**Product**
An autonomous floor scrubber-dryer with disc brushes. It wets, scrubs and dries hard floors in one pass.

**Who needs it, and why**
- Contract cleaners in shops, clinics and stations, who lack night staff.
- One person fills, empties and rinses it. The machine does the driving.

**Cleaning**
- Scrubbed path at least 500 mm, dried over more than that width, at 0.5 m/s.
- Takes our stocked disc brush: 196 mm over the bristles, 36 mm hexagon drive.
- At least 15 kg on the brushes in all, also over a 5 mm dip.
- At least 18 l of clean water, all of it recovered. Rated water payload 25 kg.
- Suction up to 0.12 bar.

**Size and travel**
- At most 700 mm wide, and 1,250 mm high with the lid shut.
- Turns on the spot in a 1,000 mm aisle.
- At most 110 kg dry.
- Travels 5 degree ramps with full tanks.

**Power**
- 25.6 V, 600 W on average, 2 hours on a charge.

**Handling and safety**
- Indoor, wet use.
- A dead machine can be wheeled away. Its handle takes a 300 N push.
- The open lid takes 50 N at its edge.
- Brushes and blades change without tools.
- IEC 63327 for automatic floor treatment machines.

**Volume, cost and maker**
- 1,000 a year for five years.
- Build cost at most €7,000. Tool budget €500,000 in all.
- The maker is a sheet-metal and assembly shop with two welders. It has no stamping press.

The designer's answer:

## What the brief turns into

Dry, I plan for 90 kg. The rated payload makes that 115 kg. A user may refill the clean tank before emptying the other, so the structure must bear two full tanks: 42 l and 132 kg. On a 5 degree ramp that asks 132 × 9.81 × sin 5° = 113 N, and about 26 N for rolling.

## Choices that set the layout

| Question | Taken | Rejected |
|---|---|---|
| Brushes | three, the middle one 62 mm ahead | two give 392 mm; three in line give 588 mm, but no overlap |
| Wheels | drive wheels and front castors in one rocking frame | on a rigid chassis a ramp's foot lifts the drive wheels 7 mm; sprung wheels keep one grip while the load grows by 25 kg |
| Tanks | one above the other | side by side, 21 kg of water moving 198 mm across shifts 77 N between the drive wheels |
| Covers | injection moulded | thermoformed sheets need trimming on every piece |

The outer brushes stand 186 mm off the middle. The path is 2 × (186 + 98) = 568 mm, and neighbouring paths overlap by 10 mm. Brush centres are 196.06 mm apart, so the bristle circles clear by 0.06 mm on paper. Pressed down, the bristles splay and touch; their wear is to be tested.

## Keeping five wheels on the floor

Each drive wheel is 200 mm in diameter. The frame rocks on a pivot 62 mm ahead of the wheels and 48 mm high; a tail castor carries the rest of the chassis. The frame turns 8 degrees each way, and a 5 degree ramp needs no more than 5. Grip grows with the water on board, because the pivot's load is shared between castors and drive wheels.

The price is a short wheelbase. With full tanks, the tail castor lifts above 9.81 × 47 / (450 − 48) = 1.15 m/s². Normal braking is therefore held to 0.8 m/s² on the level. Down a 5 degree ramp only about 0.3 m/s² is left, so it must take ramps slowly. In an emergency stop the chassis nods 5.5 degrees onto two rollers that hang 24 mm over the floor.

## Stacking under 1,250 mm

Brush motors reach 232 mm, so the base plate lies at 262 mm. Batteries and electronics stand on it. A shelf at 460 mm carries both tanks, which end at 962 mm; the lid ends near 1,097 mm. A welded tower holds shelf, tanks, handle and cameras, and bolts down with six M6 screws.

## Pressing and lifting the tools

Brush deck and squeegee each hang in four 150 mm links, which keep them level. A self-locking actuator lifts each from a yoke on two posts. On the floor the yoke rises against springs, so the tool floats by up to 24 mm.

At work the deck's springs are 9 mm in: 2 × (35 + 1.8 × 9) + 108 N of deck weight = 210 N, or 21 kg. Over a 5 mm dip it is still 192 N. Each brush then needs about 70 N × 0.4 × 0.08 m = 2.2 N m, and its gearmotor gives 4.

The deck's actuator travels 35 mm: 13 to reach the floor, 9 to press, and 13 left for wear. The squeegee trails on an upright pivot. Stops at 5 degrees keep its blades off the tyres.

## Wheel drive

The ramp needs 139 N × 0.1 m / 2 = 6.9 N m per wheel. The gearmotor is rated at 10 N m, with 20 at peak, and its 150 rpm gives 1.57 m/s. The 1 N m motor brake holds 20 N m behind the 20:1 gearbox.

The wheel does not hang on the gearbox. Its axle runs in two 6004 bearings 28 mm apart. At 310 N of wheel load the outboard one carries 310 × 55 / 28 = 609 N, far below its rating of several kilonewtons.

## Materials and processes

| Pieces | Material | Process and what it asks |
|---|---|---|
| Chassis, tower, axle frame | mild steel S235, 2.5, 4 and 8 mm | laser and brake, the axle frame's tube sawn; then welded and powder coated. The two thinner sheets bend at a radius of their own thickness |
| Links, cradles, yokes | S235, 4 mm | laser, the cradles also bent; zinc plated, cradles and yokes passivated black |
| Axles, posts | stainless steel 303 | turned |
| Squeegee body; arm | aluminium 6061; stainless steel 304 | milled; laser and brake, edges broken for the hands that rinse them |
| Outer covers | ABS | moulded, drafted, one pull each |
| Lid | HDPE | moulded, with two slides for the ears |
| Deck cover, tray, guard bar | PP | moulded |
| Tanks | HDPE, 7 mm | rotation moulded, openings cut afterwards |
| Wheel hubs | aluminium A380 | die-cast, tyre moulded on |
| Blades | natural rubber | die cut |

Over 5,000 machines the tool budget is €100 each. It goes into the moulded and cast pieces. The structure needs no forming dies, and clinch nuts spare the welders weld nuts.

I buy motors, actuators, brushes, castors, batteries, sensors, pump, valve and computer.

## Water, air and wires

Three tubes with crests of one height feed 0.8 mm jets, so the brushes share the water. A 38 mm suction hose snakes behind the tanks, which gives it slack for the squeegee's lift. Wet exhaust leaves through the rear cover and not inside the body. The wheel driver and the cleaning board sit in a closed hood; their leads leave it low down through rubber sheets. Leads to the moving deck pass grommets in the base plate.

## Stopping

The stop button, a soft edge at the nose and the scanner's fields open one contactor, and the brakes close without power. The fields first slow the machine to 0.1 m/s. If relay, contactor and brakes take 0.05 s in all, it runs on for 5 mm and then stops in 5 mm more at 1.1 m/s²; the edge gives 12 mm after it switches, but a flat wall meets the bumper after 11, which allows the three 0.06 s, to be timed. Against a flat wall the sprung charging contact, 9.5 mm behind the edge's face, touches before the machine stands, so its springs must give 4.5 mm.

## Assembly and service

1. Weld and coat chassis and tower.
2. Fit posts, rollers and tail castor, then the axle frame and its wheels.
3. Hang deck and squeegee, then add yokes and springs.
4. Fit electronics, tower, batteries, tanks and hoses.
5. Close the nose, base, tail, console, lid and sides, then push on the brushes.

Brushes hang on magnets and pull off. Thumb screws free the blades and the battery door. A drain hose hangs outside the rear cover.

## Check against the brief

| Target | Verdict |
|---|---|
| Path 500 mm, dried wider | met: 568 mm, blades 615 mm |
| 0.5 m/s | met by the drive, which reaches 1.57 m/s; drying, and grip on the wetted floor, at 0.5 m/s to be tested |
| Stocked brush | 196 mm and 36 mm hexagon met; the magnets also need a steel plate in it, and the buyer must say whether it has one |
| 15 kg on brushes | met by calculation: 19.6 kg over the dip |
| 18 l, all recovered; 25 kg payload | volume and payload met: about 21 l in each tank; recovery to be tested |
| 0.12 bar | to be tested; the recovery tank's floor sees about 10 MPa, creep unknown |
| 700 mm wide, 1,250 mm high | met: 615 mm, about 1,097 mm |
| 1,000 mm aisle | met: turning circle 850 mm |
| 110 kg | estimated 90 to 99 kg, to be weighed |
| 5 degree ramp | torque met; grip to be tested, about 0.24 friction needed even at 6 degrees; missed at the ramp's foot, where raised bristles rub |
| 25.6 V, 600 W, 2 h | missed over the batteries' life: new and emptied fully, they give 1,280 Wh / 600 W = 2.1 h, but with a tenth of the capacity lost only 1,152 Wh / 600 W = 1.9 h. Larger batteries must still give 1,200 Wh when worn; their size follows from the maker's ageing figures, they cost weight, and their room between tower, squeegee lift and shelf is still to be found |
| Wheeling away when dead | met with the tools up: a pull knob opens both brakes. The lifts have no hand release, so brushes left down drag with about 0.4 × 210 = 84 N, and the blades add to that; to be tested |
| Handle, 300 N | missed: dry and with blocked wheels, the machine tips at about 272 N; strength to be tested |
| Lid, 50 N | stay pulls 50 × 510 / 72 = 354 N, about 9 MPa at its slot; plastic lugs to be tested |
| No tools for brushes and blades | met by magnets and thumb screws, but a brush that is pulled off passes under the raised deck's skirt with only 1 mm to spare until the deck hangs higher; reach to the front blade with the machine on the floor to be tested |
| Indoor, wet use; IEC 63327 | to be tested |
| €7,000 and tool budget | not costed; served by laser-cut structure, rotation-moulded tanks and bought drives. Quotes are needed before release: the 19 injection-moulded pieces alone leave at most €26,300 a mould |
| 1,000 a year, two welders | not shown; welding hours per machine to be worked out |

Weak spots, of which all but the last stay open:
- With its wheels blocked, a push of about 883 × 261 / 848 = 272 N on the handle tips the dry machine over its rollers. These must stand more than 300 × 848 / 883 − 261 = 27 mm farther ahead; their height over a ramp's foot, the room in the deck's nose and the scanner's view past their legs have to be worked out again.
- At the foot of a 5 degree ramp the raised bristles still rub by about 8 mm. The deck must hang at least 9 mm higher; the room under the base plate has to be worked out.
- The 50 mm castors dislike sills. From rest, a 5 mm step asks 0.75 of their load as push. The buyer must say which sills it has to cross; higher ones need larger castors.
- On a soapy ramp it hardly slows, so it must not scrub downhill. The computer has to bar water and scrubbing on every ramp, uphill too, by its map and inertial unit; the model doesn't show this rule yet, and stopping on a wet ramp has to be tested.
- At the pump's full 1.5 l/min a tank lasts 14 minutes. Dosing decides how often someone refills it.

The model that follows still lacks the farther rollers, the higher deck and the larger batteries. All three hold up its release, and so does the test of stopping on a wet ramp.

design.py (build123d, millimetres) builds the pieces and their assembly, and ends with product, the parts list, where each made piece names the folder of its shop programs. Its other words: bodies: what moves as one, the first standing still; joins: how the copies of a body hold; joints: a tree, each at 0 in the pose drawn; stops: copies that meet at the end of a range; loops: pins that close a linkage; couples: gears, screws, belts and cables; rolls: how it runs on the floor; springs: their two ends; cables: drawn only; order: each copy with the way it comes from, and how far; show: about six seconds of the product at work; along: threaded on before the wire is fixed; carries: the load of its use; yearly: how many are made in a year; spec: the ratings, loads, sizes and flows of such a product; drives: what moves each axis; tools: tool points with their payload. Part 1 of 6:

FILE: design.py
"""Autonomous floor scrubber-dryer with three disc brushes. The drive axle lies along x at y = 0, the nose points to -y."""
import math
from bisect import bisect
from functools import cache
from itertools import accumulate

from build123d import *


# ---------------------------------------------------------------- axes
WHEEL_D, WHEEL_W, TRACK = 200, 50, 530
AXLE_Z = WHEEL_D / 2
BRUSH_D, BRUSH_Z = 196, 13  # over the bristle tips; their height in the transport pose
BRUSHES = ((186, -200), (0, -262), (-186, -200))
LID_Y, LID_Z, LID_OPEN = 122, 999, 85
LIFT, FLOAT, PRESSED = 35, 24, 9  # travel of deck and squeegee, down from the transport pose; that of their sprung yokes, and how far these are in at work
SWING_Y, SWING = 62, 5  # the squeegee's upright pivot, and the angle of its stops, which keep the blades off the tyres at every lift and rock

UP, DOWN, NOSE, TAIL, RIGHT, LEFT, SIDES = (0, 0, 1), (0, 0, -1), (0, -1, 0), (0, 1, 0), (1, 0, 0), (-1, 0, 0), (1, -1)

# ---------------------------------------------------------------- skin
WALL, SHELL_WALL, GAP, DRAFT = 3.2, 3.7, 0.6, 1  # of the covers, and of the tall front shell and rear cover; half of a seam; degrees
SHUT_DRAFT = 3.5  # degrees, of an edge along which cavity and core shut on each other
CORNER_R, SHELL_R, SEAT_R = WALL / 2, 1.9, 0.7  # inside corners of the covers, of those two, and round a screw's head in a narrow well
# Rows: z, nose, tail, half width, y of the widest line
BODY = ((270, -395, 335, 283, -22, 2.9, 2.0), (560, -395, 332, 281, -22, 2.9, 2.0), (730, -396, 320, 272, -22, 2.72, 2.0),
        (800, -399, 309, 266, -27, 2.5, 2.05), (868, -402, 298, 259, -55, 2.22, 2.15), (897, -380, 293, 254, -66, 2.16, 2.2),
        (940, -345, 285, 248, -84, 2.1, 2.25), (1000, -300, 272, 240, -108, 2.1, 2.3))
FLANK = ((270, -400, 345, 293, -60, 2.7, 2.2), (1000, -400, 340, 293, -60, 2.7, 2.2))  # the crown of the side covers
BELT = ((100, -404, 346, 294, -60, 2.6, 2.2), (182, -406, 348, 296, -60, 2.6, 2.2), (216, -408, 350, 297, -60, 2.6, 2.2),
        (232, -405, 348, 296, -60, 2.6, 2.2), (272, -406, 348, 296, -60, 2.6, 2.2), (306, -395, 338, 289, -60, 2.66, 2.2))
BASE_TOP, SHELL_FOOT = 290, 302  # where grey meets white, at the sides and at the nose
RIM_Z, RIM_TILT = 950, 8.2  # the plane of the lid's lower edge, at y = 0
SEAM = ((-10, 770), (-100, 990))  # y, z between front shell and rear cover
SIDE = ((-331, 304, 3), (-302, BASE_TOP + 2, 20), (215, BASE_TOP + 2, 8), (215, 620, 90), (140, 866, 18), (-24, 790, 200), (-208, 724, 50), (-328, 548, 70))
SIDE_BANDS = (0, 0, 70, 50, 48, 62, 72, 82)  # width of the bevel inside each edge of SIDE
SIDE_FIELD = ((-122, 350), (300, 350), (300, 780), (-37, 645), (-116, 541))  # the sunk field
SIDE_FIELD_DEEP, SIDE_FIELD_BANK, SIDE_LAP = 7, 26, 11
SIDE_FOOT = (316, 3.5)  # z of the crease over its lower edge, and how far it tucks in under that
SIDE_SCREWS, WELL_HOLE = ((-288, 343), (-214, 658), (84, 809), (176, 325), (176, 535)), 25  # y, z
SIDE_FLANGE = ((215, -285), (245, -215, 60), (260, -100, 200), (258, 20, 200), (238, 125, 60), (212, 176))  # x, y: the inner edge of the flange that stiffens its foot
REAR_SCREW, REAR_LUG_Y = (187, 590), 196  # x, z of the rear cover's lower screws, and the face that they draw it to
RECESS = ((368, 105, -384, 104), (383, 105, -370, 86), (556, 106, -369, 90), (732, 141, -305, 110), (838, 106, -362, 88), (850, 99, -399, 97))  # z, half width at the rim, y and half width of the floor's edge
RECESS_CROWN, RECESS_RIM = 7, ((105, 365, 18), (106, 556), (141, 732, 30), (99, 850, 22))  # x, z and corner radii of its rim
BLEND, BEZEL = 3, ((92, -44, 7), (86, 44, 7))  # the radius at its floor's edge; half of the frame round the cameras
CAMERA_X, CAMERA_Y, CAMERA_Z, CAMERA_TILT = 72, -355, 799, 28
CAMERA, CAMERA_FIELD = (20, 84, 26), (55, 38, 1.2)  # wide, long, deep; half width, half height and depth of the field between the two
PANEL_SCREWS = [(x, z) for x in (-55, 55) for z in (410, 520)]
CHEEK = ((392, 0, 0), (450, 0, 0), (490, 0, 1), (560, 1, 9), (680, 14, 36), (730, 32, 52))  # z, and how far its inner and outer ridge have sunk into the shell
CHEEK_PLAN = ((112, -366), (118, -391), (174, -385), (203, -366), (208, -322))
CHEEK_SEAM, CHEEK_RISE = 462, 11  # height at its inner edge; degrees outward
CAP_WALL, CAP_END, CAP_PLAY = 2.5, -331, 0.05  # the cap under that seam: its wall, the y of its outer edge, and its play on the shell
CHEEK_FOOT = ((100, 396), (150, 400), (215, 452))  # x, z of the cap's underside
DROP_WINDOW = ((169, 421), (197, 443), (194, 448), (166, 426))  # x, z of the drop sensor's slit
CHEEK_SEAT, CHEEK_SCREW, BROW_SCREW = -381.5, (142, 415), (235, 916)  # x, z
SCOOP = ((-338, -296, -205, -168, -128), 30, 20, 60)  # finger scoop under the lid: y of its stations, its height and depth, the blend between its facets
LIGHT = ((150, 846), (256, 864), 11)  # x, z of the light strip's ends, and its height
SHELL_LEADS = ((180, 432), (170, 848))  # x, z where the leads of drop sensor and light strip pass
REAR_SONAR = 330  # y of the two range sensors that look back
SLOT_Z, SLOT_END, SLOT_POST = (148, 175), (271, 259), (192, 203)  # scanner slot: floor and roof, x of its end below and above, x of its posts
SONAR_Z, SONAR_CORNER, SONAR_SIDE, SONAR_SUNK, SONAR_D, SONAR_HOLE = 254, -296, 4, 6, 16, 16.5
BUMPER_END, RAIL_END = -123, ((-211, 108), (-240, 143.6))  # y, z of the seam where the rail under the slot ends
BUMPER_FOOT = ((-450, 118), (0, 111))  # y, z of its lower edge, which stays 25 or more over the raised deck
# The rail is a soft safety edge on a sunk seat. It is the foremost part, 14 ahead of the belt and 9.5 ahead of the charging contact
EDGE_PLAN, EDGE_Z, EDGE_DEEP, EDGE_LEAD_X = (-422, 346, 292.5, -60, 2.58, 2.2), (117, 143), 25, -180
BUMPER_SCREW_X, BUMPER_SCREWS_Z, NOSE_SCREW = 281, (205, 249), (86, 196)
ARCH = ((-87, 178, 0), (-56, 210, 30), (105, 208, 25), (140, 160, 8))  # y, z of the wheel arch
BUMPER_EDGE = ((-124, 90), (-110, 142), (ARCH[0][0] - 2, ARCH[0][1] - 1), (BUMPER_END - GAP, 197), (BUMPER_END - GAP, BASE_TOP - 3))  # y, z of the bumper's rear edge
ARCH_FIELD, ARCH_SUNK = ((-82, 198, 10), (-74, 190), (88, 190), (102, 210, 10), (100, 269, 5), (-82, 269, 5)), 1.2  # y, z of the field round its range sensor and screws
ARCH_SCREWS_Y, ARCH_SCREW_Z, TAIL_Y = (-66, 74), 250, 205
DOOR_TOP, CONSOLE_Z, CONSOLE_Y, CONSOLE_FALL = 562, 972, 103, 27
LEDGE, LEDGE_Z = (-50, 148, 50, 157), 986  # keeps the open lid's drips off the screen
# Lid rows: z at y = 0, tilt, nose, tail, half width, y of the widest line, fullness in front and behind
LID_WALL = 4
LID = ((938, RIM_TILT, -387, 141, 251, -80, 2.1, 3.2),  # the lip at the nose runs straight down
       (973, RIM_TILT, -385, 139, 249.5, -80, 2.1, 3.2), (1027, 1.6, -326, 134, 230, -80, 2.15, 3.2), (1032, 1.6, -321, 131, 227, -80, 2.15, 3.2),
       (1034.5, 1.6, -313, 125, 221, -80, 2.15, 3.2), (1036, 1.6, -302, 113, 208, -80, 2.15, 3.0), (1089, 4, -102, 64, 102, -20, 3.4, 3.4), (1094, 4, -80, 48, 84, -20, 3.6, 3.6))
LID_SCOOP = ((-72, 1071, 76), (-300, 1029, 150))  # y, z and half width of the sunk facet, behind and in front
EAR_X, EAR_R, EAR_HOLE, EAR_WELL, STAY_HOLE = 203, 22, 8.2, (25, 2), 6.2  # each pivot's head lies in a well: across, deep
GAS_X, STAY_X, STAY_LID, STAY_FOOT = 216, -211, (17, 1003), (-118, 829)  # planes of gas spring and slotted stay; y, z of the eyes of both
LID_LUG, LID_LUGS_X = 4.3, (GAS_X - 7.7, STAY_X + 2.4, STAY_X - 6.7)  # thickness, and the left face of each
LID_SWITCH, SWITCH_HOLES, LID_MAGNET = (80, 1000), 22, (-172, 80, 1014)  # y, z of the switch; the seat of its magnet

# ---------------------------------------------------------------- chassis and tower
THICK, PLATE, SHEET = 8, 4, 2.5  # the steel thicknesses; the thinner two are bent at a radius of their thickness
PLATE_Z = 262
TOP = PLATE_Z + PLATE  # the base plate's upper face
BASE_PLAN = ((108, -380, 20), (212, -315, 60), (254, -215, 60), (254, 120, 60), (200, 232, 80), (70, 328, 20))
SKIRT_X, BUMPER_LUG_Y, NOSE_Y, TAIL_LUG_Y = 268, -138, -378, 326  # the faces that the base covers are screwed to
TOWER_X, BROW_Y, FRONT_Y, CROSS_BAR_Y, BRACE_Y, BULKHEAD_Y, HINGE_X = 207.5, -118, -350, -252, 27.5, 159, 193.5
SHELF_Z, SHELF_TAIL, HANDLE_Z, HANDLE_Y, HANDLE_X, CONSOLE_LUG_Z = 460, 304, 812, 262, 70, 940
HANDLE_H, HANDLE_BAR, TOWER_TAIL = 78, 18, 188  # the bow leaves 38 and more for the fingers
SHELF_TOP, HANDLE_SLEEVE = SHELF_Z + SHEET, (8.4, 14, 25)  # bore, outside, length
HINGE_SCREWS, RAIL_SCREWS, RAIL_SLOT = ((48, 874), (88, 874)), ((-228, 560), (-228, 714)), 8  # y, z in the tower's sides; the rails' adjustment
TOWER_SCREWS = [(x, y) for x in (222, -222) for y in (-205, -40, 130)]
FRONT_SCREWS = [(x, FRONT_Y + 16) for x in (-152, 152)]
TAIL_SCREWS = [(x, z) for x in (-28, 28) for z in (180, 240)]
DOOR_SCREWS, CONSOLE_SCREWS = [(x, 480) for x in (-60, 60)], [(x, 177) for x in (-146, 146)]
ISOLATOR_KNOB, RELEASE_Z, RELEASE_PULL, LEVER_R, LEVER_SWING = (335, 38), 196, 16, 60, 7.5  # height and diameter; the brakes' pull knob and their levers
CONTACT_Y, CONTACT_Z, CONTACT_W, CONTACT_H, CONTACT_SCREW = -395, 303, 106, 24, (30, 310)
SCREEN, SCREEN_Y, STOP_AT, FILLER_AT, FILLER_D = (118, 74), 205, (104, 192), (-100, 192), 42
CASTORS, CASTOR_H, CASTOR_BAR, CASTOR_HOLE = ((60, -131), (-60, -131), (0, 284)), 70, 50, 10.5  # the front two swivel 4 clear of the brushes
WASHER, POST_WASHER = (8.4, 30, 1.5), (8.4, 16, 1.6)
CLINCH = {4: (5.4, 7.9, 2), 5: (6.4, 8.7, 2), 6: (8.7, 11, 4), 8: (10.5, 12.7, 5.5)}  # self-clinching nuts: hole, outside, height
M4_NUT, M5_NUT, M6_NUT, M8_NUT = (CLINCH[d][0] for d in (4, 5, 6, 8))
PIVOT_HOLE = 6.2  # for the M6 end of a shoulder screw, with a lock nut behind
SCANNER_Y, SCANNER_Z, SCANNER_HOLES = -342, 200, 40
SCANNER_SCREWS = [(s * SCANNER_HOLES / 2, SCANNER_Y + 10) for s in SIDES]
SMALL_GROMMET, GROMMET, MOTOR_GROMMET, LOOM_GROMMET, HOSE_GROMMET = 10, 16, 30, 40, 54
WATER_WAY, DRIP_WAY, HOSE_WAY = (-36, 48), (165, -150), (-14, 195)  # the water tubes and the drip tray's tube pass the base plate here, the suction hose the shelf
MOTOR_LEADS, SENSOR_LEADS, SHELF_LEADS = (*BRUSHES, (38, 24), WATER_WAY, DRIP_WAY), ((53, -270), (-53, -270)), (-54, 230, 0, 270, 12)
LEAD_X, LEAD_Z = 240, 248  # the range sensors' leads run here, under the base plate

# ---------------------------------------------------------------- rocking axle and anti-tip rollers
# The drive wheels and the two front castors stand in one frame, which rocks on a low pivot between them; the chassis rides on that pivot and on the tail castor.
# So all five wheels stay down on a ramp's foot or crest, and the drive wheels' grip grows with the water on board.
DRIVE_X, DRIVE_PCD, DRIVE_PILOT = 200, 74, 50  # the arm's outer face
BRACKET_X, GUSSET_Y = DRIVE_X + 1.5, -80  # the drive bracket's inner face
AXLE_PIVOT, AXLE_STOP, AXLE_SWING = (-62, 48), (-66, 140), 8  # y, z; degrees each way, of which a 6 degree ramp or a 10 mm sill takes 5 to 6
AXLE_BUSH, AXLE_STOP_D, AXLE_HOLES = (12, 9, 20, 1), 10, (10.2, 8.2)  # bush: bore, length, flange and its thickness; the holes for pivot and stop
AXLE_TUBE, AXLE_TUBE_AT, AXLE_TUBE_L = (30, 3), (-62, 82), 2 * DRIVE_X - 4  # outside and wall; y, z
TIP_ROLLER, TIP_CLEAR = (40, 18), 24  # diameter and width; height over the floor, of which the foot of a 6 degree ramp takes 22
TIP_X, TIP_Y, TIP_Z, TIP_SHOULDER = 99, -310, TIP_CLEAR + TIP_ROLLER[0] / 2, 20  # the leg's outer face and the roller's axle, between the brushes; the axle's length

# ---------------------------------------------------------------- wheel drive, along its axle from the arm outward
BEARING_D, BEARING_W, BEARINGS_Z, AXLE_D, AXLE_END_D, COLLAR_D = 42, 12, (4, 32), 20, 14, 25
HOUSING_L, HOUSING_D, SHOULDER_D, HUB_Z, LEAD_IN = 54, 54, 37, (56, 86), 0.5
HOUSING_BORE = BEARING_D - 0.02  # N7
FLANGE_D, FLANGE_T, FLANGE_HOLE, PILOT_D, PILOT_L = 90, 8, 6.6, DRIVE_PILOT - 0.04, THICK + 3
TYRE_Z = TRACK / 2 - WHEEL_W / 2 - DRIVE_X
RIM_D, RIM_WALL = 150, 3.5

# ---------------------------------------------------------------- deck and lifts
DECK_Z, DECK_T, DECK_R, DECK_FOOT, DECK_TAIL = 84, 5, 104, 43, -165
DECK_NOSE = ((147, -125), (147, -330, 22), (0, -400, 300), (-147, -330, 22), (-147, -125))
DECK_SCREWS = [(s * x, y) for s in (1, -1) for x, y in ((70, -340), (247, -263), (205, -114))]
BAR_Z, BAR_H, BAR_OUT, BAR_HALF_X, HUMP_X = 66, 9, 15, 146, 105
BAR_SCREW_X, BAR_HOLE, BAR_END = 55, 4, -330  # the last is the y at which its ends are cut off
GEARBOX, GEARBOX_HOLES, SHAFT_D, HEX, COUPLING_Z = (84, 76, 42), (62, 54), 14, 36, (47, 76)
NOZZLES = [(x - math.copysign(54, x), y) for x, y in BRUSHES]
LINK, LINK_X, LINKS_Z, BUSH_FLANGE = 150, 96, (168, 220), 1.5
DECK_Y, SQUEEGEE_Y, CRADLE_W = -197, 133, 44  # where the lifts take hold
CRADLE_SCREWS = [(x, DECK_Y + y) for x in (-65, 65) for y in (-11, 11)]
LUG_RISE, LUG_X, ACTUATOR_SHUT = 22, 10.5, 175  # in the transport pose the actuators are shut, on their end switches, and can lift no higher
LOW_PIN_Z = DECK_Z + PLATE + LUG_RISE
HIGH_PIN_Z = LOW_PIN_Z + ACTUATOR_SHUT
YOKE_Z, POST_X, POST_PILOT = HIGH_PIN_Z + LUG_RISE, 38, 12
SPRING, SQUEEGEE_WIRE = (20, 2, 64), 1.4  # outside, wire and fitted length of the deck's springs; the squeegee's have thinner wire
POSTS = [(x, y) for y in (DECK_Y, SQUEEGEE_Y) for x in (POST_X, -POST_X)]

# ---------------------------------------------------------------- squeegee
ARM_Z, BAR_T = DECK_Z - BUSH_FLANGE - PLATE, 40
REAR_ARC, FRONT_ARC, BAR_HALF = (201, 736), (159, 1800), 285  # y in the middle and radius of the body's two faces
REAR_BLADE, FRONT_BLADE, STRAP_T = (4, 15, 78, 306), (3, 16, 77, 294), 2  # thick, foot, top, half span
BLADE_SCREW_Z = (REAR_BLADE[1] + REAR_BLADE[2]) / 2  # in the middle of both blades, so that each can be turned to four edges
REAR_SCREWS_X, FRONT_SCREWS_X = (-250, -185, -60, 60, 185, 250), (-215, -135, -45, 45, 135, 215)
PORT_Y, PORT_D, HOSE_D, KNOBS, KNOB_THREAD = 180, 30, 38, ((128, 172), (-128, 172)), (6, 18)
GUIDES, ROLLER_X, ROLLER_Y, ROLLER_Z = ((45, 131), (-45, 131)), 154, 221, 38
ROLLER_SET = (-2, 5)  # each roller is set in a slot, to level the blades and to follow their wear
HOSE_BENDS = ((50, 187, 707), (-48, 183, 572), (-10, 188, 462), (-33, 268, 345))  # the suction hose snakes behind the tanks, with 55 of slack for the squeegee's lift
HOSE_SLOT = ((-26, SQUEEGEE_Y - 64, 12), (26, SQUEEGEE_Y - 64, 12), (26, 239, 30), (-37, 239, 24), (-37, 185, 12), (-26, 170, 12))  # it passes the base plate here, behind the actuator

# ---------------------------------------------------------------- tanks and units
TANK_WALL, TANK_R, TANK_EDGE = 7, 24, 16  # radii of the section and of its two ends
TANK_X, TANK_Y, TANK_TOP, TANK_PAD, RAIL_PAD_X = 198, (-186, BULKHEAD_Y), 962, 4, 120  # 7 clear of each side of the tower; the rails' foam as squeezed
FALL = ((-105, 672), (TANK_X, 686))  # x, z: the recovery tank's floor falls toward its drain, and lies on the clean tank
NOTCH_Z, SHOULDER = 610, ((TANK_X, 810), (122, TANK_TOP))  # the drain lies in a notch of the clean tank
CLEAN_TANK = ((-TANK_X, SHELF_TOP), (TANK_X, SHELF_TOP), FALL[1], FALL[0], (FALL[0][0], NOTCH_Z), (-TANK_X, NOTCH_Z))  # x, z of the section; 21 l to its upper switch
DIRTY_TANK = ((-TANK_X, FALL[0][1]), *FALL, *SHOULDER, *((-x, z) for x, z in reversed(SHOULDER)))  # 21 l to its switch
MANHOLE_Y, MANHOLE_D = -20, 190
PORTS = {"suction": (-40, 917), "vacuum": (58, 917), "fill": (-60, 622)}  # x, z in the tanks' rear walls
LEVELS, VENT = {"clean low": (-100, 495), "clean full": (100, 646), "dirty full": (-100, 855)}, (150, 657)  # x, z in their front walls
OUTLET, ELBOW_OUT, ELBOW_LEG = (WATER_WAY[0] - 5, WATER_WAY[1]), 42, 45
DRAIN, DRAIN_DROP, DRAIN_D, DRAIN_CLIP = (-146, 96), 29, 30, (88, 745)  # x, y in the recovery tank's floor, and its spigot's depth under it; x, z on the rear cover
ANCHOR_Y, ANCHOR_R, ANCHOR_TAB = 177, 18, (26, 2.5)  # the clip that takes the pull on the drain hose: its outside, its screw's distance and its tab's thickness
CUFF_D, CUFF_L, TUBE_D, PUSH_IN = 46, 20, 8, 14  # of a hose's cuff over its spigot; the water tube, and the push-in fittings that lock on it
# The drip tray lies on the recovery tank, round its manhole, and falls into a basin that fills the nose under the lid
TRAY_WALL, TRAY_RIM, TRAY_DRAIN_Y = 2.5, 980, -215
DRIP_D, DRIP_SPIGOT = 16, (13, 8)  # its tube, 12 x 2; outside and bore of the spigot
TRAY_PLAN = ((165, 95, 14), (165, -10, 20), (204, -60, 20), (204, -203, 20), (149, -292.5, 10), (143, -318, 6), (100, -355, 175), (36, -377, 175))
TRAY_FLOOR = ((130, TANK_TOP), (TANK_Y[0] - 1, TANK_TOP, 12), (TANK_Y[0] - 3, 872, 8), (-420, 880))  # y, z of its underside
BATTERY, BATTERY_X, BATTERY_Y = (131, 196, 153), 120, 126
BATTERY_PAD, BATTERY_POLES, BATTERY_BUS = 2, (42, 78), 50  # as squeezed under the strap; x, y of the poles; y of the data sockets
STRAP_W, STRAP_SCREWS = 30, [(s * BATTERY_X, BATTERY_Y + 114) for s in (1, -1)]
HOOD_Y, HOOD_X, HOOD_H, HOOD_T = (-126, -3), 178, 72, 1.5  # inside
HOOD_SCREWS = [(x, y) for x in (-190, 190) for y in (-112, -18)]
BOARD, BOARD_AT, BOARD_HOLES, STANDOFF = (150, 104, 1.6, 3), (-90, -65), (140, 94), 10
# Plugs of the cleaning board: x on its front edge, x on its rear edge; y of the supply on its right edge
FRONT_PLUGS = {"left brush": -56, "middle brush": -42, "right brush": -28, "pump": -12, "valve": 0, "lights": 12, "deck lift": 30, "bus": 52}
SUPPLY_PLUG, REAR_PLUGS = (62, -22), {"clean full": -18, "clean low": -8, "dirty full": 2, "lid switch": 12, "squeegee lift": 31, "vacuum": 54}
PLUG_Z, SUPPLY_WAYS = TOP + STANDOFF + BOARD[2] + 4, ((-12, 294), (-22, 294))  # the height of the plugs' leads; x, z where the board's minus and plus leave the hood
# All leads leave the hood low down, through a notch in each end that a rubber sheet closes: x of the notch's ends and its top; x, z and diameter of the sheet's holes
HOOD_NOTCHES, HOOD_SEAL_T, HOOD_SEAL_LAP = ((-154, 46, 290), (-116, 54, 300)), 3, 8
FRONT_WAYS = [(BOARD_AT[0] + x + 2.5, PLUG_Z, 10) if name == "bus" else (BOARD_AT[0] + x, PLUG_Z, 5.5) for name, x in FRONT_PLUGS.items()] + [(38, TOP + 16, 5.5)]
REAR_WAYS = [(BOARD_AT[0] + x, PLUG_Z, 6.5) for x in REAR_PLUGS.values()] + [(*p, 5.5) for p in SUPPLY_WAYS] + [(x, TOP + z, 8.5) for x in (34, 46) for z in (10, 24)]
VACUUM_AT, VACUUM_PCD, VACUUM_H, BUFFER_H = (66, 232), 100, 150, 20
VACUUM_OUTLET, SILENCER_D, SILENCER_END = (80, 44, 118), 54, 334  # the outlet's length, and its y and z from the motor's foot
EXHAUST = (VACUUM_AT[0] - VACUUM_OUTLET[0] - 32, SHELF_TOP + BUFFER_H + VACUUM_OUTLET[2])  # x, z where the silencer passes the rear cover
STRAINER_AT, STRAINER_SCREWS = (-82, 266), 52  # it hangs under the base plate, where a hand reaches it from behind
# Boxed units with a foot flange: middle, size, and how far apart their two screws are (along x, or else y)
UNITS = {"Wheel driver": ((92, -65), (130, 96, 32), (142, 0)), "Converter": ((-140, -268), (64, 58, 28), (76, 0)), "Water pump": ((90, -188), (46, 82, 52), (0, 94)),
         "Water valve": ((160, -268), (34, 30, 56), (46, 0)), "Manifold": ((-80, -202), (20, 68, 22), (0, 80)), "Isolator": ((0, 296), (56, 40, 95), (68, 0)),
         "Contactor": ((-152, 190), (44, 44, 58), (56, 0)), "Fuse block": ((-108, 242), (60, 24, 26), (72, 0))}
ON_SHELF, WET, COMPUTER_Z, COMPUTER = ("Contactor", "Fuse block"), ("Water pump", "Water valve", "Manifold"), 353, (150, 100, 42)


# ================================================================ shapes that many pieces share
def tan(degrees):
    return math.tan(math.radians(degrees))


def both(points):
    """A symmetric outline from its half at +x."""
    return [*points, *((-p[0], *p[1:]) for p in reversed(points))]


def box(u0, v0, u1, v1, radius=0):
    return [(u0, v0, radius), (u1, v0, radius), (u1, v1, radius), (u0, v1, radius)]


def outline(points, grow=0.0):
    """A closed outline through (u, v) or (u, v, corner radius), its sides moved outward by grow."""
    spots = [Vector(p[0], p[1]) for p in points]
    hand = math.copysign(1, sum(a.cross(b).Z for a, b in zip(spots, spots[1:] + spots[:1])))
    corners = []
    for k, p in enumerate(spots):
        a, b = (p - spots[k - 1]).normalized(), (spots[(k + 1) % len(spots)] - p).normalized()
        turn = math.atan2(a.cross(b).Z, a.dot(b))
        p += Vector(a.Y + b.Y, -a.X - b.X) * (hand * grow / (1 + a.dot(b)))
        r = points[k][2] if len(points[k]) > 2 else 0
        r = r and max(r + grow * math.copysign(1, hand * turn), 0.5)
        leg = r * math.tan(abs(turn) / 2)
        corners.append((p - a * leg, p + (b - a).normalized() * (r / math.cos(turn / 2) - r) if r else None, p + b * leg))
    edges = []
    for (start, middle, end), after in zip(corners, corners[1:] + corners[:1]):
        edges += [Edge.make_three_point_arc(start, middle, end)] if middle is not None else []
        edges += [Edge.make_line(end, after[0])] if (after[0] - end).length > 1e-6 else []
    return Wire(edges)


def profile(points, grow=0.0):
    """The outline as a face, to add to a sketch."""
    return Face(outline(points, grow))


def prism(plane, points, depth, draft=0.0, grow=0.0):
    """The outline drawn out from the plane; with draft it widens as it goes."""
    if not draft:
        return Solid.extrude(plane * profile(points, grow), plane.z_dir * depth)
    return Solid.make_loft([plane * outline(points, grow), plane.offset(depth) * outline(points, grow + abs(depth) * tan(draft))], ruled=True)


def peg(at, way, d, length, draft=0.0):
    """A boss, well or pin that starts at a point with diameter d, and widens by its draft."""
    plane = Plane(at, z_dir=way)
    return Solid.make_cone(d / 2, d / 2 + length * tan(draft), length, plane) if draft else Solid.make_cylinder(d / 2, length, plane)


def well(at, way, d, length, draft=DRAFT, radius=CORNER_R):
    """A screw's well or a seat, with a rounded floor at the point."""
    return Plane(at, z_dir=way) * turned([(0, 0), (d / 2, 0, radius), (d / 2 + length * tan(draft), length), (0, length)])


def fold(line, t):
    """The section of a bent sheet: line is one face, the metal lies to its left, and each bend has the inside radius t."""
    spots, near, far = [Vector(*p) for p in line], [], []
    for k, p in enumerate(spots):
        a = (p - spots[k - 1] if k else spots[1] - p).normalized()
        b = (spots[k + 1] - p).normalized() if k + 1 < len(spots) else a
        q = p + Vector(-a.Y - b.Y, a.X + b.X) * (t / (1 + a.dot(b)))
        turn = round(a.cross(b).Z, 6)
        near.append((p.X, p.Y, turn and (2 * t if turn > 0 else t)))
        far.append((q.X, q.Y, turn and (t if turn > 0 else 2 * t)))
    return near + far[::-1]


def bore(points, way, d, depth):
    """Holes that start at the points. A tapped hole has its thread's major diameter."""
    return [peg(p, way, d, depth) for p in points]


PITCH, TAP_DRILL = {3: 0.5, 4: 0.7, 5: 0.8, 6: 1, 8: 1.25, 10: 1.5, 16: 1, 22: 1.5, 42: 1.5}, {3: 2.5, 4: 3.3, 5: 4.2, 6: 5, 8: 6.8}


def tapped(at, way, d, thread, drilled):
    """A blind tapped hole: its thread, and the drilled hole under it."""
    return [peg(at, way, d, thread), peg(at, way, TAP_DRILL[d], drilled)]


def turned(points):
    """A round piece about z, from its section as (radius, z)."""
    return Solid.revolve(Plane.XZ * profile(points), 360, Axis.Z)


def side_view(points, half=420):
    """An outline in y and z, drawn right across the machine."""
    return prism(Plane.YZ.offset(-half), points, 2 * half)


def front(y):
    """The plane at y, seen from the nose: u is x, v is z, and it faces forward."""
    return Plane.XZ.offset(-y)


def mirrored(shape):
    return shape.mirror(Plane.YZ)


def moulding(skin, stock):
    """A moulded piece is the stock that lies inside its skin: the cavity forms the one, the core the other."""
    with BuildPart() as piece:
        add(skin)
        add(stock, mode=Mode.INTERSECT)
    return piece.part


def sharp_edges(shape, edges, inside=True, least=30):
    """Those of the edges at which the shape's faces turn by more than least degrees, in an inside corner or else an outside one."""
    beside = {}
    for face in shape.faces():
        for edge in face.edges():
            beside.setdefault(edge, []).append((face, edge))

    def turn(edge):
        (face, along), (other, _) = beside[edge][0], beside[edge][-1]
        a, b = face.normal_at(edge @ 0.5), other.normal_at(edge @ 0.5)
        return math.copysign(a.get_angle(b), b.cross(a).dot(along % 0.5))

    given = set(edges)
    return ShapeList(edge for edge in beside if edge in given and turn(edge) * (1 if inside else -1) > least)


def round_roots(piece, radius=CORNER_R, least=30):
    """Rounds the inside corners that the builder's last step has made."""
    fillet(sharp_edges(piece.part, piece.edges(Select.LAST), least=least), radius)


@cache
def row_at(rows, z):
    """The row at height z, on curves through the given rows that never overshoot them."""
    rates = [[(v - u) / (b[0] - a[0]) for u, v in zip(a, b)] for a, b in zip(rows, rows[1:])]
    slopes = [rates[0], *([2 * p * q / (p + q) if p * q > 0 else 0 for p, q in zip(a, b)] for a, b in zip(rates, rates[1:])), rates[-1]]
    k = min(max(bisect([r[0] for r in rows], z) - 1, 0), len(rows) - 2)
    h = rows[k + 1][0] - rows[k][0]
    t = (z - rows[k][0]) / h
    return [(1 + 2 * t) * (1 - t) ** 2 * a + t * (1 - t) ** 2 * h * p + t * t * (3 - 2 * t) * b + t * t * (t - 1) * h * q for a, b, p, q in zip(rows[k], rows[k + 1], slopes[k], slopes[k + 1])]


def half_width(rows, y, z, lean=0.0):
    """The x of a skin at y and z."""
    _, nose, tail, half, mid, n_nose, n_tail = row_at(rows, z)
    reach, n = (mid - nose, n_nose) if y < mid else (tail - mid, n_tail)
    r = min(abs(y - mid) / reach, 1)
    return (half - tan(lean) * reach * r) * (1 - r ** n) ** (1 / n)


def half_oval(end, half, mid, n, lean=0.0, inset=0.0, steps=28):
    """Half of a plan, from (half, mid) round its end to (-half, mid); it leans in by its draft, and lies inset inside."""
    reach = end - mid
    turns = [k * math.pi / 600 for k in range(601)]
    rise = [math.sin(t) ** (2 / n) if 0 < k < 600 else 0 for k, t in enumerate(turns)]
    fine = [Vector((half - tan(lean) * abs(reach) * r) * math.copysign(abs(math.cos(t)) ** (2 / n), math.cos(t)), mid + reach * r) for t, r in zip(turns, rise)]
    run = [0, *accumulate((b - a).length for a, b in zip(fine, fine[1:]))]
    points = [fine[0] - Vector(inset, 0)]
    for s in (run[-1] * k / steps for k in range(1, steps)):
        i = bisect(run, s) - 1
        way = (fine[i + 1] - fine[i]).normalized()
        points.append(fine[i] + way * (s - run[i]) + Vector(-way.Y, way.X) * math.copysign(1, reach) * inset)
    points.append(fine[-1] + Vector(inset, 0))
    ways = [Vector(-tan(lean), math.copysign(1, reach) * w).normalized() * (run[-1] / steps) for w in (1, -1)]
    return Edge.make_spline(points, ways, parameters=list(range(steps + 1)), scale=False)


def oval(nose, tail, half, mid, n_nose, n_tail, inset=0.0):
    return Wire([half_oval(nose, half, mid, n_nose, inset=inset), half_oval(tail, half, mid, n_tail, inset=inset)])


@cache
def body(end, inset=0.0):
    """The white body's front (end -1) or rear (1) half, run on past its widest line with the same draft."""
    sections, low, high = [], BODY[0][0] - inset, BODY[-1][0] + inset
    for z in (low + (high - low) * k / 36 for k in range(37)):
        _, nose, tail, half, mid, n_nose, n_tail = row_at(BODY, z)
        steep = math.hypot(1, (row_at(BODY, z + 1)[1] - nose) * (end < 0))
        rim = half_oval((nose + inset * (steep - 1), 0, tail)[end + 1], half, mid, (n_nose, 0, n_tail)[end + 1], 1.5 * DRAFT, inset)
        far = 140 + inset
        corners = [rim @ 1, (-half + inset - 4, mid - end * far), (half - inset + 4, mid - end * far), rim @ 0]
        sections.append(Pos(0, 0, z) * Wire([rim, *(Edge.make_line(a, b) for a, b in zip(corners, corners[1:]))]))
    return Solid.make_loft(sections)


@cache
def belt(inset=0.0):
    """The grey base, with its creases."""
    heights = [BELT[0][0] - inset, *(r[0] for r in BELT[1:-1]), BELT[-1][0] + inset]
    return Solid.make_loft([Pos(0, 0, z) * oval(*r[1:], inset) for z, r in zip(heights, BELT)], ruled=True)


@cache
def belt_lining():
    """The inside of the grey base: one face, in which the creases are rounded."""
    heights, sections = [BELT[0][0] - WALL, *(r[0] for r in BELT[1:-1]), BELT[-1][0] + WALL], []
    for z in (heights[0] + (heights[-1] - heights[0]) * n / 36 for n in range(37)):
        k = min(bisect(heights, z), len(heights) - 1)
        t = (z - heights[k - 1]) / (heights[k] - heights[k - 1])
        sections.append(Pos(0, 0, z) * oval(*(a + (b - a) * t for a, b in zip(BELT[k - 1][1:], BELT[k][1:])), WALL))
    return Solid.make_loft(sections)


def rim_z(y):
    return RIM_Z + y * tan(RIM_TILT)


def knee(t, soft=0.22):
    """Rises with t, and rounds off to stay at 1."""
    return t if t < 1 - soft else 1 - max(1 + soft - t, 0) ** 2 / (4 * soft)


def inward(points, y, z):
    """How far y, z lies inside each side of a convex outline that runs anticlockwise."""
    return [((b[0] - a[0]) * (z - a[1]) - (b[1] - a[1]) * (y - a[0])) / math.dist(a[:2], b[:2]) for a, b in zip(points, (*points[1:], points[0]))]


def side_x(y, z):
    """The side cover's face: from an edge that laps over the body, a bevel rises to its crown."""
    under = half_width(BODY, y, z, 1.5 * DRAFT)
    edge = under + (WALL + 1) * math.hypot(1, half_width(BODY, y + 1, z, 1.5 * DRAFT) - under)
    least = lambda values, soft: -soft * math.log(sum(math.exp(-v / soft) for v in values))
    bevel = least([d / band for d, band in zip(inward(SIDE, y, z), SIDE_BANDS) if band], 0.08)
    rise = knee(1 - knee(1 - bevel, 0.15))
    field = min(max(least(inward(SIDE_FIELD, y, z), 6) / SIDE_FIELD_BANK + 0.3, 0), 1)
    crown = max(half_width(FLANK, y, z), edge) - SIDE_FIELD_DEEP * field * field * (3 - 2 * field) - SIDE_FOOT[1] * max(SIDE_FOOT[0] - z, 0) / (SIDE_FOOT[0] - BASE_TOP)
    return edge + (crown - edge) * rise


@cache
def side_body(inset=0.0):
    ys, zs = [-352 - inset + (592 + 2 * inset) * k / 56 for k in range(57)], [274 - inset + (608 + 2 * inset) * k / 48 for k in range(49)]
    sections = []
    for z in zs:
        slope = lambda y: math.hypot(1, (side_x(y + 5, z) - side_x(y - 5, z)) / 10, (side_x(y, z + 5) - side_x(y, z - 5)) / 10) if inset else 0
        face = Edge.make_spline([Vector(side_x(y, z) - inset * slope(y), y, z) for y in ys], parameters=list(range(len(ys))))
        corners = [face @ 1, (60 - inset, ys[-1], z), (60 - inset, ys[0], z), face @ 0]
        sections.append(Wire([face, *(Edge.make_line(a, b) for a, b in zip(corners, corners[1:]))]))
    return Solid.make_loft(sections)


# ================================================================ covers
def recess_rows(grow=0.0):
    """For each height of the hollow in the nose: its floor's edge, its lip and the flare before that, at +x. A row under it and one over it lie clear of the nose."""
    rows = []
    for k, (z, rim, y, floor) in enumerate(RECESS):
        lift = grow * (-1.2, -0.4, 0, 0, 0.3, 1.1)[k]
        skin = next(v for v in range(-410, 0) if half_width(BODY, v, z, 1.5 * DRAFT) > rim)
        foot, lip = (floor + grow * 0.6, y + grow * (0.4, 1, 1, 1.1, 1.1, 0.5)[k]), (rim + grow * 1.2, min(skin, y - 4))
        rows.append([Vector(*p, z + lift) for p in (foot, lip, (lip[0] + 10, -440))])
    return [[p + Vector(0, -60, -50) for p in rows[0]], *rows, [p + Vector(0, -60, 50) for p in rows[-1]]]


def recess_section(right, radius=0.0):
    left = [Vector(-p.X, p.Y, p.Z) for p in right]
    chain = [*right, *reversed(left)]
    crown = Edge.make_three_point_arc(left[0], Vector(0, right[0].Y - RECESS_CROWN, right[0].Z), right[0])
    section = Wire([crown, *(Edge.make_line(a, b) for a, b in zip(chain, chain[1:]))])
    return Face(section).fillet_2d(radius, section.vertices().sort_by(Axis.Y)[-2:]).outer_wire() if radius else section


def recess_run(rows, radius=0.0):
    return Solid.make_loft([recess_section(row, radius) for row in rows], ruled=True)


def recess_rim(grow=0.0):
    return prism(front(-425), both(RECESS_RIM), -150, -DRAFT, 2.2 + 1.2 * grow)


def recess(grow):
    """The hollow in the nose, grown to the back of the panel that lines it."""
    return recess_run(recess_rows(grow)) & recess_rim(grow)


def camera_plane(x=0.0):
    """On the cameras' fronts, looking forward and down."""
    return Plane((x, CAMERA_Y, CAMERA_Z), (1, 0, 0), (0, -math.cos(math.radians(CAMERA_TILT)), -math.sin(math.radians(CAMERA_TILT))))


def bezel(inset=0.0):
    """The raised frame round the cameras, which runs up into the recess's roof; inset, it is the hollow behind it."""
    half = BEZEL if inset else (BEZEL[0], (BEZEL[1][0] - 2, BEZEL[1][1] + 30))
    return prism(camera_plane().offset(-1 - inset), both(half), -12 - 0.6 * inset, 32, -0.6 * inset)


def panel_hollow():
    """What the front panel leaves free of the recess: its floor is blended into sill, sides and roof, and round the cameras' frame."""
    under, sill, foot, knee, waist, brow, roof, over = recess_rows()
    toward = lambda a, b, far: [p + (q - p) * (far / (b[0] - a[0]).length) for p, q in zip(a, b)]
    end = lambda solid, k: solid.faces().sort_by(Axis.Z)[k].outer_wire()
    with BuildPart() as head:
        add(recess_run([toward(waist, brow, BLEND), toward(brow, waist, -18)]))
        fillet(head.edges().filter_by(lambda e: (e @ 0).Z != (e @ 1).Z).sort_by(Axis.Y)[-2:], BLEND)
        add(bezel(), mode=Mode.SUBTRACT)
        fillet([e for e in sharp_edges(head.part, head.edges(Select.LAST), False) if abs((e @ 0.5).X) < RECESS[3][3] and (e @ 0.5).Z < RECESS[4][0]], CORNER_R)
        eaves = toward(brow, roof, -38)
        add(prism(Plane.XY.offset(eaves[0].Z), box(-150, -450, 150, -300), 40) - recess_run([eaves, roof, over]), mode=Mode.SUBTRACT)
    runs = [recess_run([under, sill, toward(foot, sill, BLEND)], BLEND), recess_run([toward(foot, knee, BLEND), knee, toward(waist, knee, BLEND)], BLEND), head.part]
    with BuildPart() as hollow:
        add(runs)
        for below, above, (a, b, c) in zip(runs, runs[1:], ((sill, foot, knee), (knee, waist, brow))):
            middle = [(p + q) / 2 for p, q in zip(toward(b, a, BLEND / 2), toward(b, c, BLEND / 2))]
            add(Solid.make_loft([end(below, -1), recess_section(middle, BLEND), end(above, 0)]))
        add(recess_rim(), mode=Mode.INTERSECT)
    return hollow.part


@cache
def front_panel():
    with BuildPart() as skin:
        add(body(-1))
        add(panel_hollow(), mode=Mode.SUBTRACT)
        fillet(sharp_edges(skin.part, skin.edges().filter_by_position(Axis.Z, RECESS[4][0], RECESS[5][0])).sort_by(SortBy.LENGTH)[-1], CORNER_R)
        x, v, deep = CAMERA_FIELD
        add(prism(camera_plane().offset(-1 - deep), box(-x, -v, x, v, 4), 3, 40), mode=Mode.SUBTRACT)
        round_roots(skin)
    with BuildPart() as stock:
        add(recess(WALL))
        back = bezel(WALL)
        add(back.fillet(CORNER_R, back.faces().sort_by(Axis(camera_plane().origin, camera_plane().z_dir))[-1].edges()), mode=Mode.SUBTRACT)
        add([peg((x, FRONT_Y, z), NOSE, 9, 26, DRAFT) for x, z in PANEL_SCREWS])
        round_roots(stock)
        add([well((x, FRONT_Y - 20, z), TAIL, 3.3, 25, DRAFT / 2, SEAT_R) for x, z in PANEL_SCREWS], mode=Mode.SUBTRACT)
        tall = CAMERA[1] / 2 * math.cos(math.radians(CAMERA_TILT))
        for x in (-CAMERA_X, CAMERA_X):
            add(prism(front(CAMERA_Y - 30), box(x - CAMERA[0] / 2, CAMERA_Z - tall, x + CAMERA[0] / 2, CAMERA_Z + tall + 3, 8), -80, DRAFT, 0.1), mode=Mode.SUBTRACT)
    return skin.part, stock.part


def make_front_panel():
    return moulding(*front_panel())


def cheek(inset=0.0, ridge=4):
    """The bulge beside the recess, at +x; upward it sinks into the shell. ridge is the radius of its inner ridge, before the inset."""
    sections = []
    for z, inner, outer in CHEEK:
        shift = row_at(RECESS[2:4], max(z, RECESS[2][0]))[1] - RECESS[2][1]
        a, b, c, d, e = CHEEK_PLAN
        plan = [(a[0] + shift, a[1] + inner + 6), (b[0] + shift, b[1] + inner, ridge), (c[0] - outer / 3 + shift / 2, c[1] + outer, 14), (d[0] - outer / 3, d[1] + outer, 7), (e[0] - outer / 4, e[1] + outer), (e[0] - outer / 4 + 1, -250 + inset), (a[0] + shift - 3, -250 + inset)]
        sections.append(Pos(0, 0, z - inset * (z == CHEEK[0][0])) * outline(plan, -inset))
    return Solid.make_loft(sections, ruled=True)


def over_cheek_seam(lift):
    """All that lies above the seam between cheek and cap; the seam falls toward the tail for draft."""
    return Pos(CHEEK_PLAN[1][0], CHEEK_PLAN[1][1], CHEEK_SEAM + lift) * Rot(-1.5 * DRAFT, -CHEEK_RISE, 0) * Solid.make_box(400, 400, 400, Plane((-150, -100, 0)))


def cheek_foot(inset=0.0):
    return prism(front(-400), [*CHEEK_FOOT[:1], (*CHEEK_FOOT[1], 14), CHEEK_FOOT[2], (240, 560), (90, 560)], -170, 2 * DRAFT, -inset)


@cache
def cheek_cap():
    x, z = CHEEK_SCREW
    with BuildPart() as skin:
        add(cheek())
        add(cheek_foot(), mode=Mode.INTERSECT)
        add(well((x, CHEEK_SEAT, z), NOSE, 11, 10, 3 * DRAFT, SEAT_R), mode=Mode.SUBTRACT)
    with BuildPart() as stock:
        add(prism(front(CAP_END), box(100, 385, 220, 500), 64))
        add(cheek(CAP_WALL) & cheek_foot(CAP_WALL), mode=Mode.SUBTRACT)
        round_roots(stock, CAP_WALL / 2)
        add(peg((x, -370, z), (0, -1, 0), 15, 20, DRAFT))
        round_roots(stock, CAP_WALL / 2)
        add(body(-1, -CAP_PLAY), mode=Mode.SUBTRACT)
        add([over_cheek_seam(-GAP), body(-1, -1.3) & over_cheek_seam(-GAP - 1.3)], mode=Mode.SUBTRACT)  # its corners clear the shell's fillet
        add(peg((x, -390, z), (0, 1, 0), 5.5, 30, DRAFT), mode=Mode.SUBTRACT)
        add(prism(front(-395), DROP_WINDOW, -85, DRAFT), mode=Mode.SUBTRACT)  # the drop sensor looks out here
    return skin.part, stock.part


def make_right_cheek_cap():
    return moulding(*cheek_cap())


def make_left_cheek_cap():
    return mirrored(make_right_cheek_cap())


def scoop(grow=0.0):
    """The facet under the lid's edge that lets fingers in, at +x."""
    ys, high, deep, blend = SCOOP
    sections = []
    for drop, sunk in ((high + 6 + grow, (-7, -7.5, -7.5, -11, -12)), (high - 3 + grow, (-4, 6, 6, 13, 15)), (-8, (-2, deep + 4, deep, deep + 2, deep))):
        plane = Pos(0, 0, RIM_Z - drop) * Rot(RIM_TILT, 0, 0)
        plan = [(half_width(BODY, y, rim_z(y) - max(drop, 8), 1.5 * DRAFT) - (v + grow) * k, y + grow * (y == ys[-1]), blend * (y in ys[1:-1])) for y, v, k in zip(ys, sunk, (1.5, 1.25, 1.05, 1, 1))]
        sections.append(plane * outline([*plan, (290, ys[-1] + grow + 4), (290, ys[0] - 40)]))
    return Solid.make_loft(sections, ruled=True)


def shell_edge():
    """y, z of the front shell's rear edge, from its foot upward: under the side covers, then along the seam."""
    (y0, z0), (y1, z1) = SEAM
    lap = outline([p[:2] for p in SIDE], -SIDE_LAP)
    edge = sorted(((v.X, v.Y) for v in lap.vertices() if v.X < 0 and v.Y > 500), key=lambda p: p[1])
    return [(edge[0][0] - 2, SHELL_FOOT + 1.4), *edge, (y0 - GAP - 4, z0 + 10.3), (y1 - GAP, z1)]

@cache
def front_shell():
    bulge = cheek() & over_cheek_seam(0)
    hollow = cheek(SHELL_WALL, SHELL_WALL + 2.5) & over_cheek_seam(SHELL_WALL)
    hollow = hollow.fillet(SHELL_R, hollow.faces().sort_by(Axis.Z)[0].edges())
    with BuildPart() as skin:
        add(body(-1))
        add([bulge, mirrored(bulge)])
        round_roots(skin, SHELL_R, 45)
        add(side_view([(-450, rim_z(-450) - 1), (150, rim_z(150) - 1), (150, 1100), (-450, 1100)]), mode=Mode.SUBTRACT)
        add([scoop(), mirrored(scoop())], mode=Mode.SUBTRACT)
        round_roots(skin, SHELL_R)
        add(recess(WALL + GAP), mode=Mode.SUBTRACT)
        add([well((s * BROW_SCREW[0], BROW_Y - 5, BROW_SCREW[1]), NOSE, 11, 60, DRAFT, SEAT_R) for s in SIDES], mode=Mode.SUBTRACT)
    with BuildPart() as stock:
        add(side_view([(-430, SHELL_FOOT - 0.6), *shell_edge(), (-430, SEAM[1][1])]))
        add(body(-1, SHELL_WALL), mode=Mode.SUBTRACT)
        add([hollow, mirrored(hollow)], mode=Mode.SUBTRACT)
        add([scoop(SHELL_WALL), mirrored(scoop(SHELL_WALL))])
        fillet([e for e in sharp_edges(stock.part, stock.edges(Select.LAST), least=15) if (e @ 0.5).Z < rim_z((e @ 0.5).Y)], SHELL_R)
        for s in (1, -1):
            add(peg((s * BROW_SCREW[0], BROW_Y, BROW_SCREW[1]), (0, -1, 0), 16, 22, DRAFT))
            add(peg((s * BROW_SCREW[0], BROW_Y - 10, BROW_SCREW[1]), (0, 1, 0), 5.5, 12, DRAFT), mode=Mode.SUBTRACT)
            add(peg((s * CHEEK_SCREW[0], FRONT_Y, CHEEK_SCREW[1]), (0, -1, 0), 11, 35, DRAFT))
            round_roots(stock, SHELL_R)
            add(peg((s * CHEEK_SCREW[0], FRONT_Y - 36, CHEEK_SCREW[1]), (0, 1, 0), 5.5, 38, DRAFT / 2), mode=Mode.SUBTRACT)
            add([peg((s * x, -380, z), TAIL, 6, 70, DRAFT) for x, z in SHELL_LEADS], mode=Mode.SUBTRACT)
            add(peg((s * CONTACT_SCREW[0], CONTACT_Y + 5, CONTACT_SCREW[1]), (0, -1, 0), 12, 4, DRAFT))
            round_roots(stock, SEAT_R)
            add(peg((s * CONTACT_SCREW[0], -400, CONTACT_SCREW[1]), (0, 1, 0), 5.5, 16, DRAFT), mode=Mode.SUBTRACT)
    return skin.part, stock.part


def make_front_shell():
    return moulding(*front_shell())


@cache
def side_cover():
    with BuildPart() as skin:
        add(side_body())
        for y, z in SIDE_SCREWS:
            add(well((TOWER_X + WALL, y, z), RIGHT, 14, 100), mode=Mode.SUBTRACT)
    with BuildPart() as stock:
        add(prism(Plane.YZ.offset(190), SIDE, 115, DRAFT, -1))
        foot = prism(Plane.YZ.offset(190), box(-270, BASE_TOP - 4, 170, BASE_TOP + 3.6), 115, DRAFT * 0.6)
        flange = foot & prism(Plane.XY.offset(BASE_TOP - 10), [*SIDE_FLANGE, (310, SIDE_FLANGE[-1][1]), (310, SIDE_FLANGE[0][1])], 20)
        add(side_body(WALL) - flange, mode=Mode.SUBTRACT)
        round_roots(stock)
        add([peg((TOWER_X, y, z), RIGHT, 19, 90, DRAFT) for y, z in SIDE_SCREWS])
        round_roots(stock)
        add([peg((TOWER_X + 6, y, z), LEFT, 6.5, 8, DRAFT) for y, z in SIDE_SCREWS], mode=Mode.SUBTRACT)
    return skin.part, stock.part


def make_right_side_cover():
    return moulding(*side_cover())


def make_left_side_cover():
    return mirrored(make_right_side_cover())


def console_z(y):
    """The seam between rear cover and console."""
    return rim_z(CONSOLE_Y) - 1 - (y - CONSOLE_Y) * tan(CONSOLE_FALL)


def skin_y(x, z):
    """The y of the body's tail at x and z."""
    return next(v / 2 for v in range(700, 0, -1) if half_width(BODY, v / 2, z, 1.5 * DRAFT) > abs(x))


HANDLE_SEAT, CLIP_SEAT = HANDLE_Y + HANDLE_SLEEVE[2], skin_y(*DRAIN_CLIP) - 5
DRAIN_Z = FALL[0][1] - DRAIN_DROP


def rear_edge():
    """y, z of the rear cover's front edge, from its top downward."""
    (y0, z0), (y1, z1) = SEAM
    brow = y0 + (y1 - y0) * (rim_z(y1) + 2 - z0) / (z1 - z0) + GAP
    return [(brow, rim_z(brow) - 1), (y0 + GAP - 2, z0 + 5)]


@cache
def rear_cover():
    seat, lap = HANDLE_SEAT, SIDE[2][0] - SIDE_LAP
    with BuildPart() as skin:
        add(body(1))
        add(side_view([(-200, console_z(CONSOLE_Y) + 12), (CONSOLE_Y - 24, console_z(CONSOLE_Y - 24)), (400, console_z(400)), (400, 1100), (-200, 1100)]), mode=Mode.SUBTRACT)
        for s in (1, -1):
            add(well((s * HANDLE_X, seat, HANDLE_Z), TAIL, 30, 20, 3 * DRAFT), mode=Mode.SUBTRACT)  # seats of the handle
            add(well((s * REAR_SCREW[0], REAR_LUG_Y + WALL, REAR_SCREW[1]), TAIL, 14, 60), mode=Mode.SUBTRACT)
        add(well((DRAIN_CLIP[0], CLIP_SEAT, DRAIN_CLIP[1]), TAIL, 19, 20, 3 * DRAFT), mode=Mode.SUBTRACT)  # seat of the drain hose's clip
    with BuildPart() as stock:
        add(side_view([*rear_edge(), (152, SEAM[0][1] - 1, 20), (lap, 600, 20), (lap + 1, DOOR_TOP + 4), (360, DOOR_TOP + 1), (360, rim_z(360) - 1)]))
        add(body(1, SHELL_WALL), mode=Mode.SUBTRACT)
        x, z = DRAIN_CLIP
        bosses = [peg((x, CLIP_SEAT - WALL, z), TAIL, 24, 16, 3 * DRAFT), peg((x, CLIP_SEAT - 13, z), TAIL, 8.5, 13, DRAFT)]
        for s in SIDES:
            bosses += [peg((s * HANDLE_X, seat - WALL, HANDLE_Z), TAIL, 35, 22, 3 * DRAFT), peg((s * HANDLE_X, HANDLE_Y, HANDLE_Z), TAIL, HANDLE_SLEEVE[1] + 6, seat - HANDLE_Y, DRAFT),
                       peg((s * REAR_SCREW[0], REAR_LUG_Y, REAR_SCREW[1]), TAIL, 19, 55, DRAFT)]
        add(bosses)
        round_roots(stock)
        for s in SIDES:
            add(peg((s * HANDLE_X, seat + 1, HANDLE_Z), NOSE, HANDLE_SLEEVE[1] + 0.3, 60, DRAFT / 2), mode=Mode.SUBTRACT)
            add(peg((s * REAR_SCREW[0], REAR_LUG_Y + 6, REAR_SCREW[1]), NOSE, 5.8, 8, DRAFT), mode=Mode.SUBTRACT)
        add(peg((x, CLIP_SEAT + 1, z), NOSE, 3.2, 16, DRAFT / 2), mode=Mode.SUBTRACT)
        add(peg((EXHAUST[0], SILENCER_END, EXHAUST[1]), NOSE, SILENCER_D + 2, 50, DRAFT), mode=Mode.SUBTRACT)
        add(prism(front(300), box(DRAIN[0] - 19, DRAIN_Z - 34, DRAIN[0] + 19, DRAIN_Z + 19, 18), 70, DRAFT), mode=Mode.SUBTRACT)  # the drain hose leaves here
    return skin.part, stock.part


def make_rear_cover():
    with BuildPart() as cover:
        add(moulding(*rear_cover()))
        add(peg((-300, *SIDE_SCREWS[2]), RIGHT, WELL_HOLE, 600), mode=Mode.SUBTRACT)  # the side covers' wells pass here
    return cover.part


@cache
def battery_door():
    """Its edges stand behind the side covers, so it pulls straight off by its thumb screws."""
    edge = SIDE[2][0] + GAP
    with BuildPart() as skin:
        add(body(1))
        for x, z in DOOR_SCREWS:
            add(well((x, SHELF_TAIL + WALL, z), TAIL, 14, 60), mode=Mode.SUBTRACT)
    with BuildPart() as stock:
        add(side_view([(edge, BASE_TOP + 4), (360, BASE_TOP + 1), (360, DOOR_TOP), (edge, DOOR_TOP - 3)]))
        add(body(1, WALL), mode=Mode.SUBTRACT)
        for x, z in DOOR_SCREWS:
            add(peg((x, SHELF_TAIL, z), (0, 1, 0), 19, 50, DRAFT))
            round_roots(stock)
            add(peg((x, SHELF_TAIL + 6, z), (0, -1, 0), 5.8, 8, DRAFT), mode=Mode.SUBTRACT)
        add(peg((0, 345, ISOLATOR_KNOB[0]), NOSE, ISOLATOR_KNOB[1] + 4, 25, DRAFT), mode=Mode.SUBTRACT)
        for z in range(504, 540, 16):  # for the vacuum motor's dry cooling air
            add(prism(front(345), box(-70, z, 70, z + 5, 2), 35, DRAFT), mode=Mode.SUBTRACT)
    return skin.part, stock.part


def make_battery_door():
    return moulding(*battery_door())
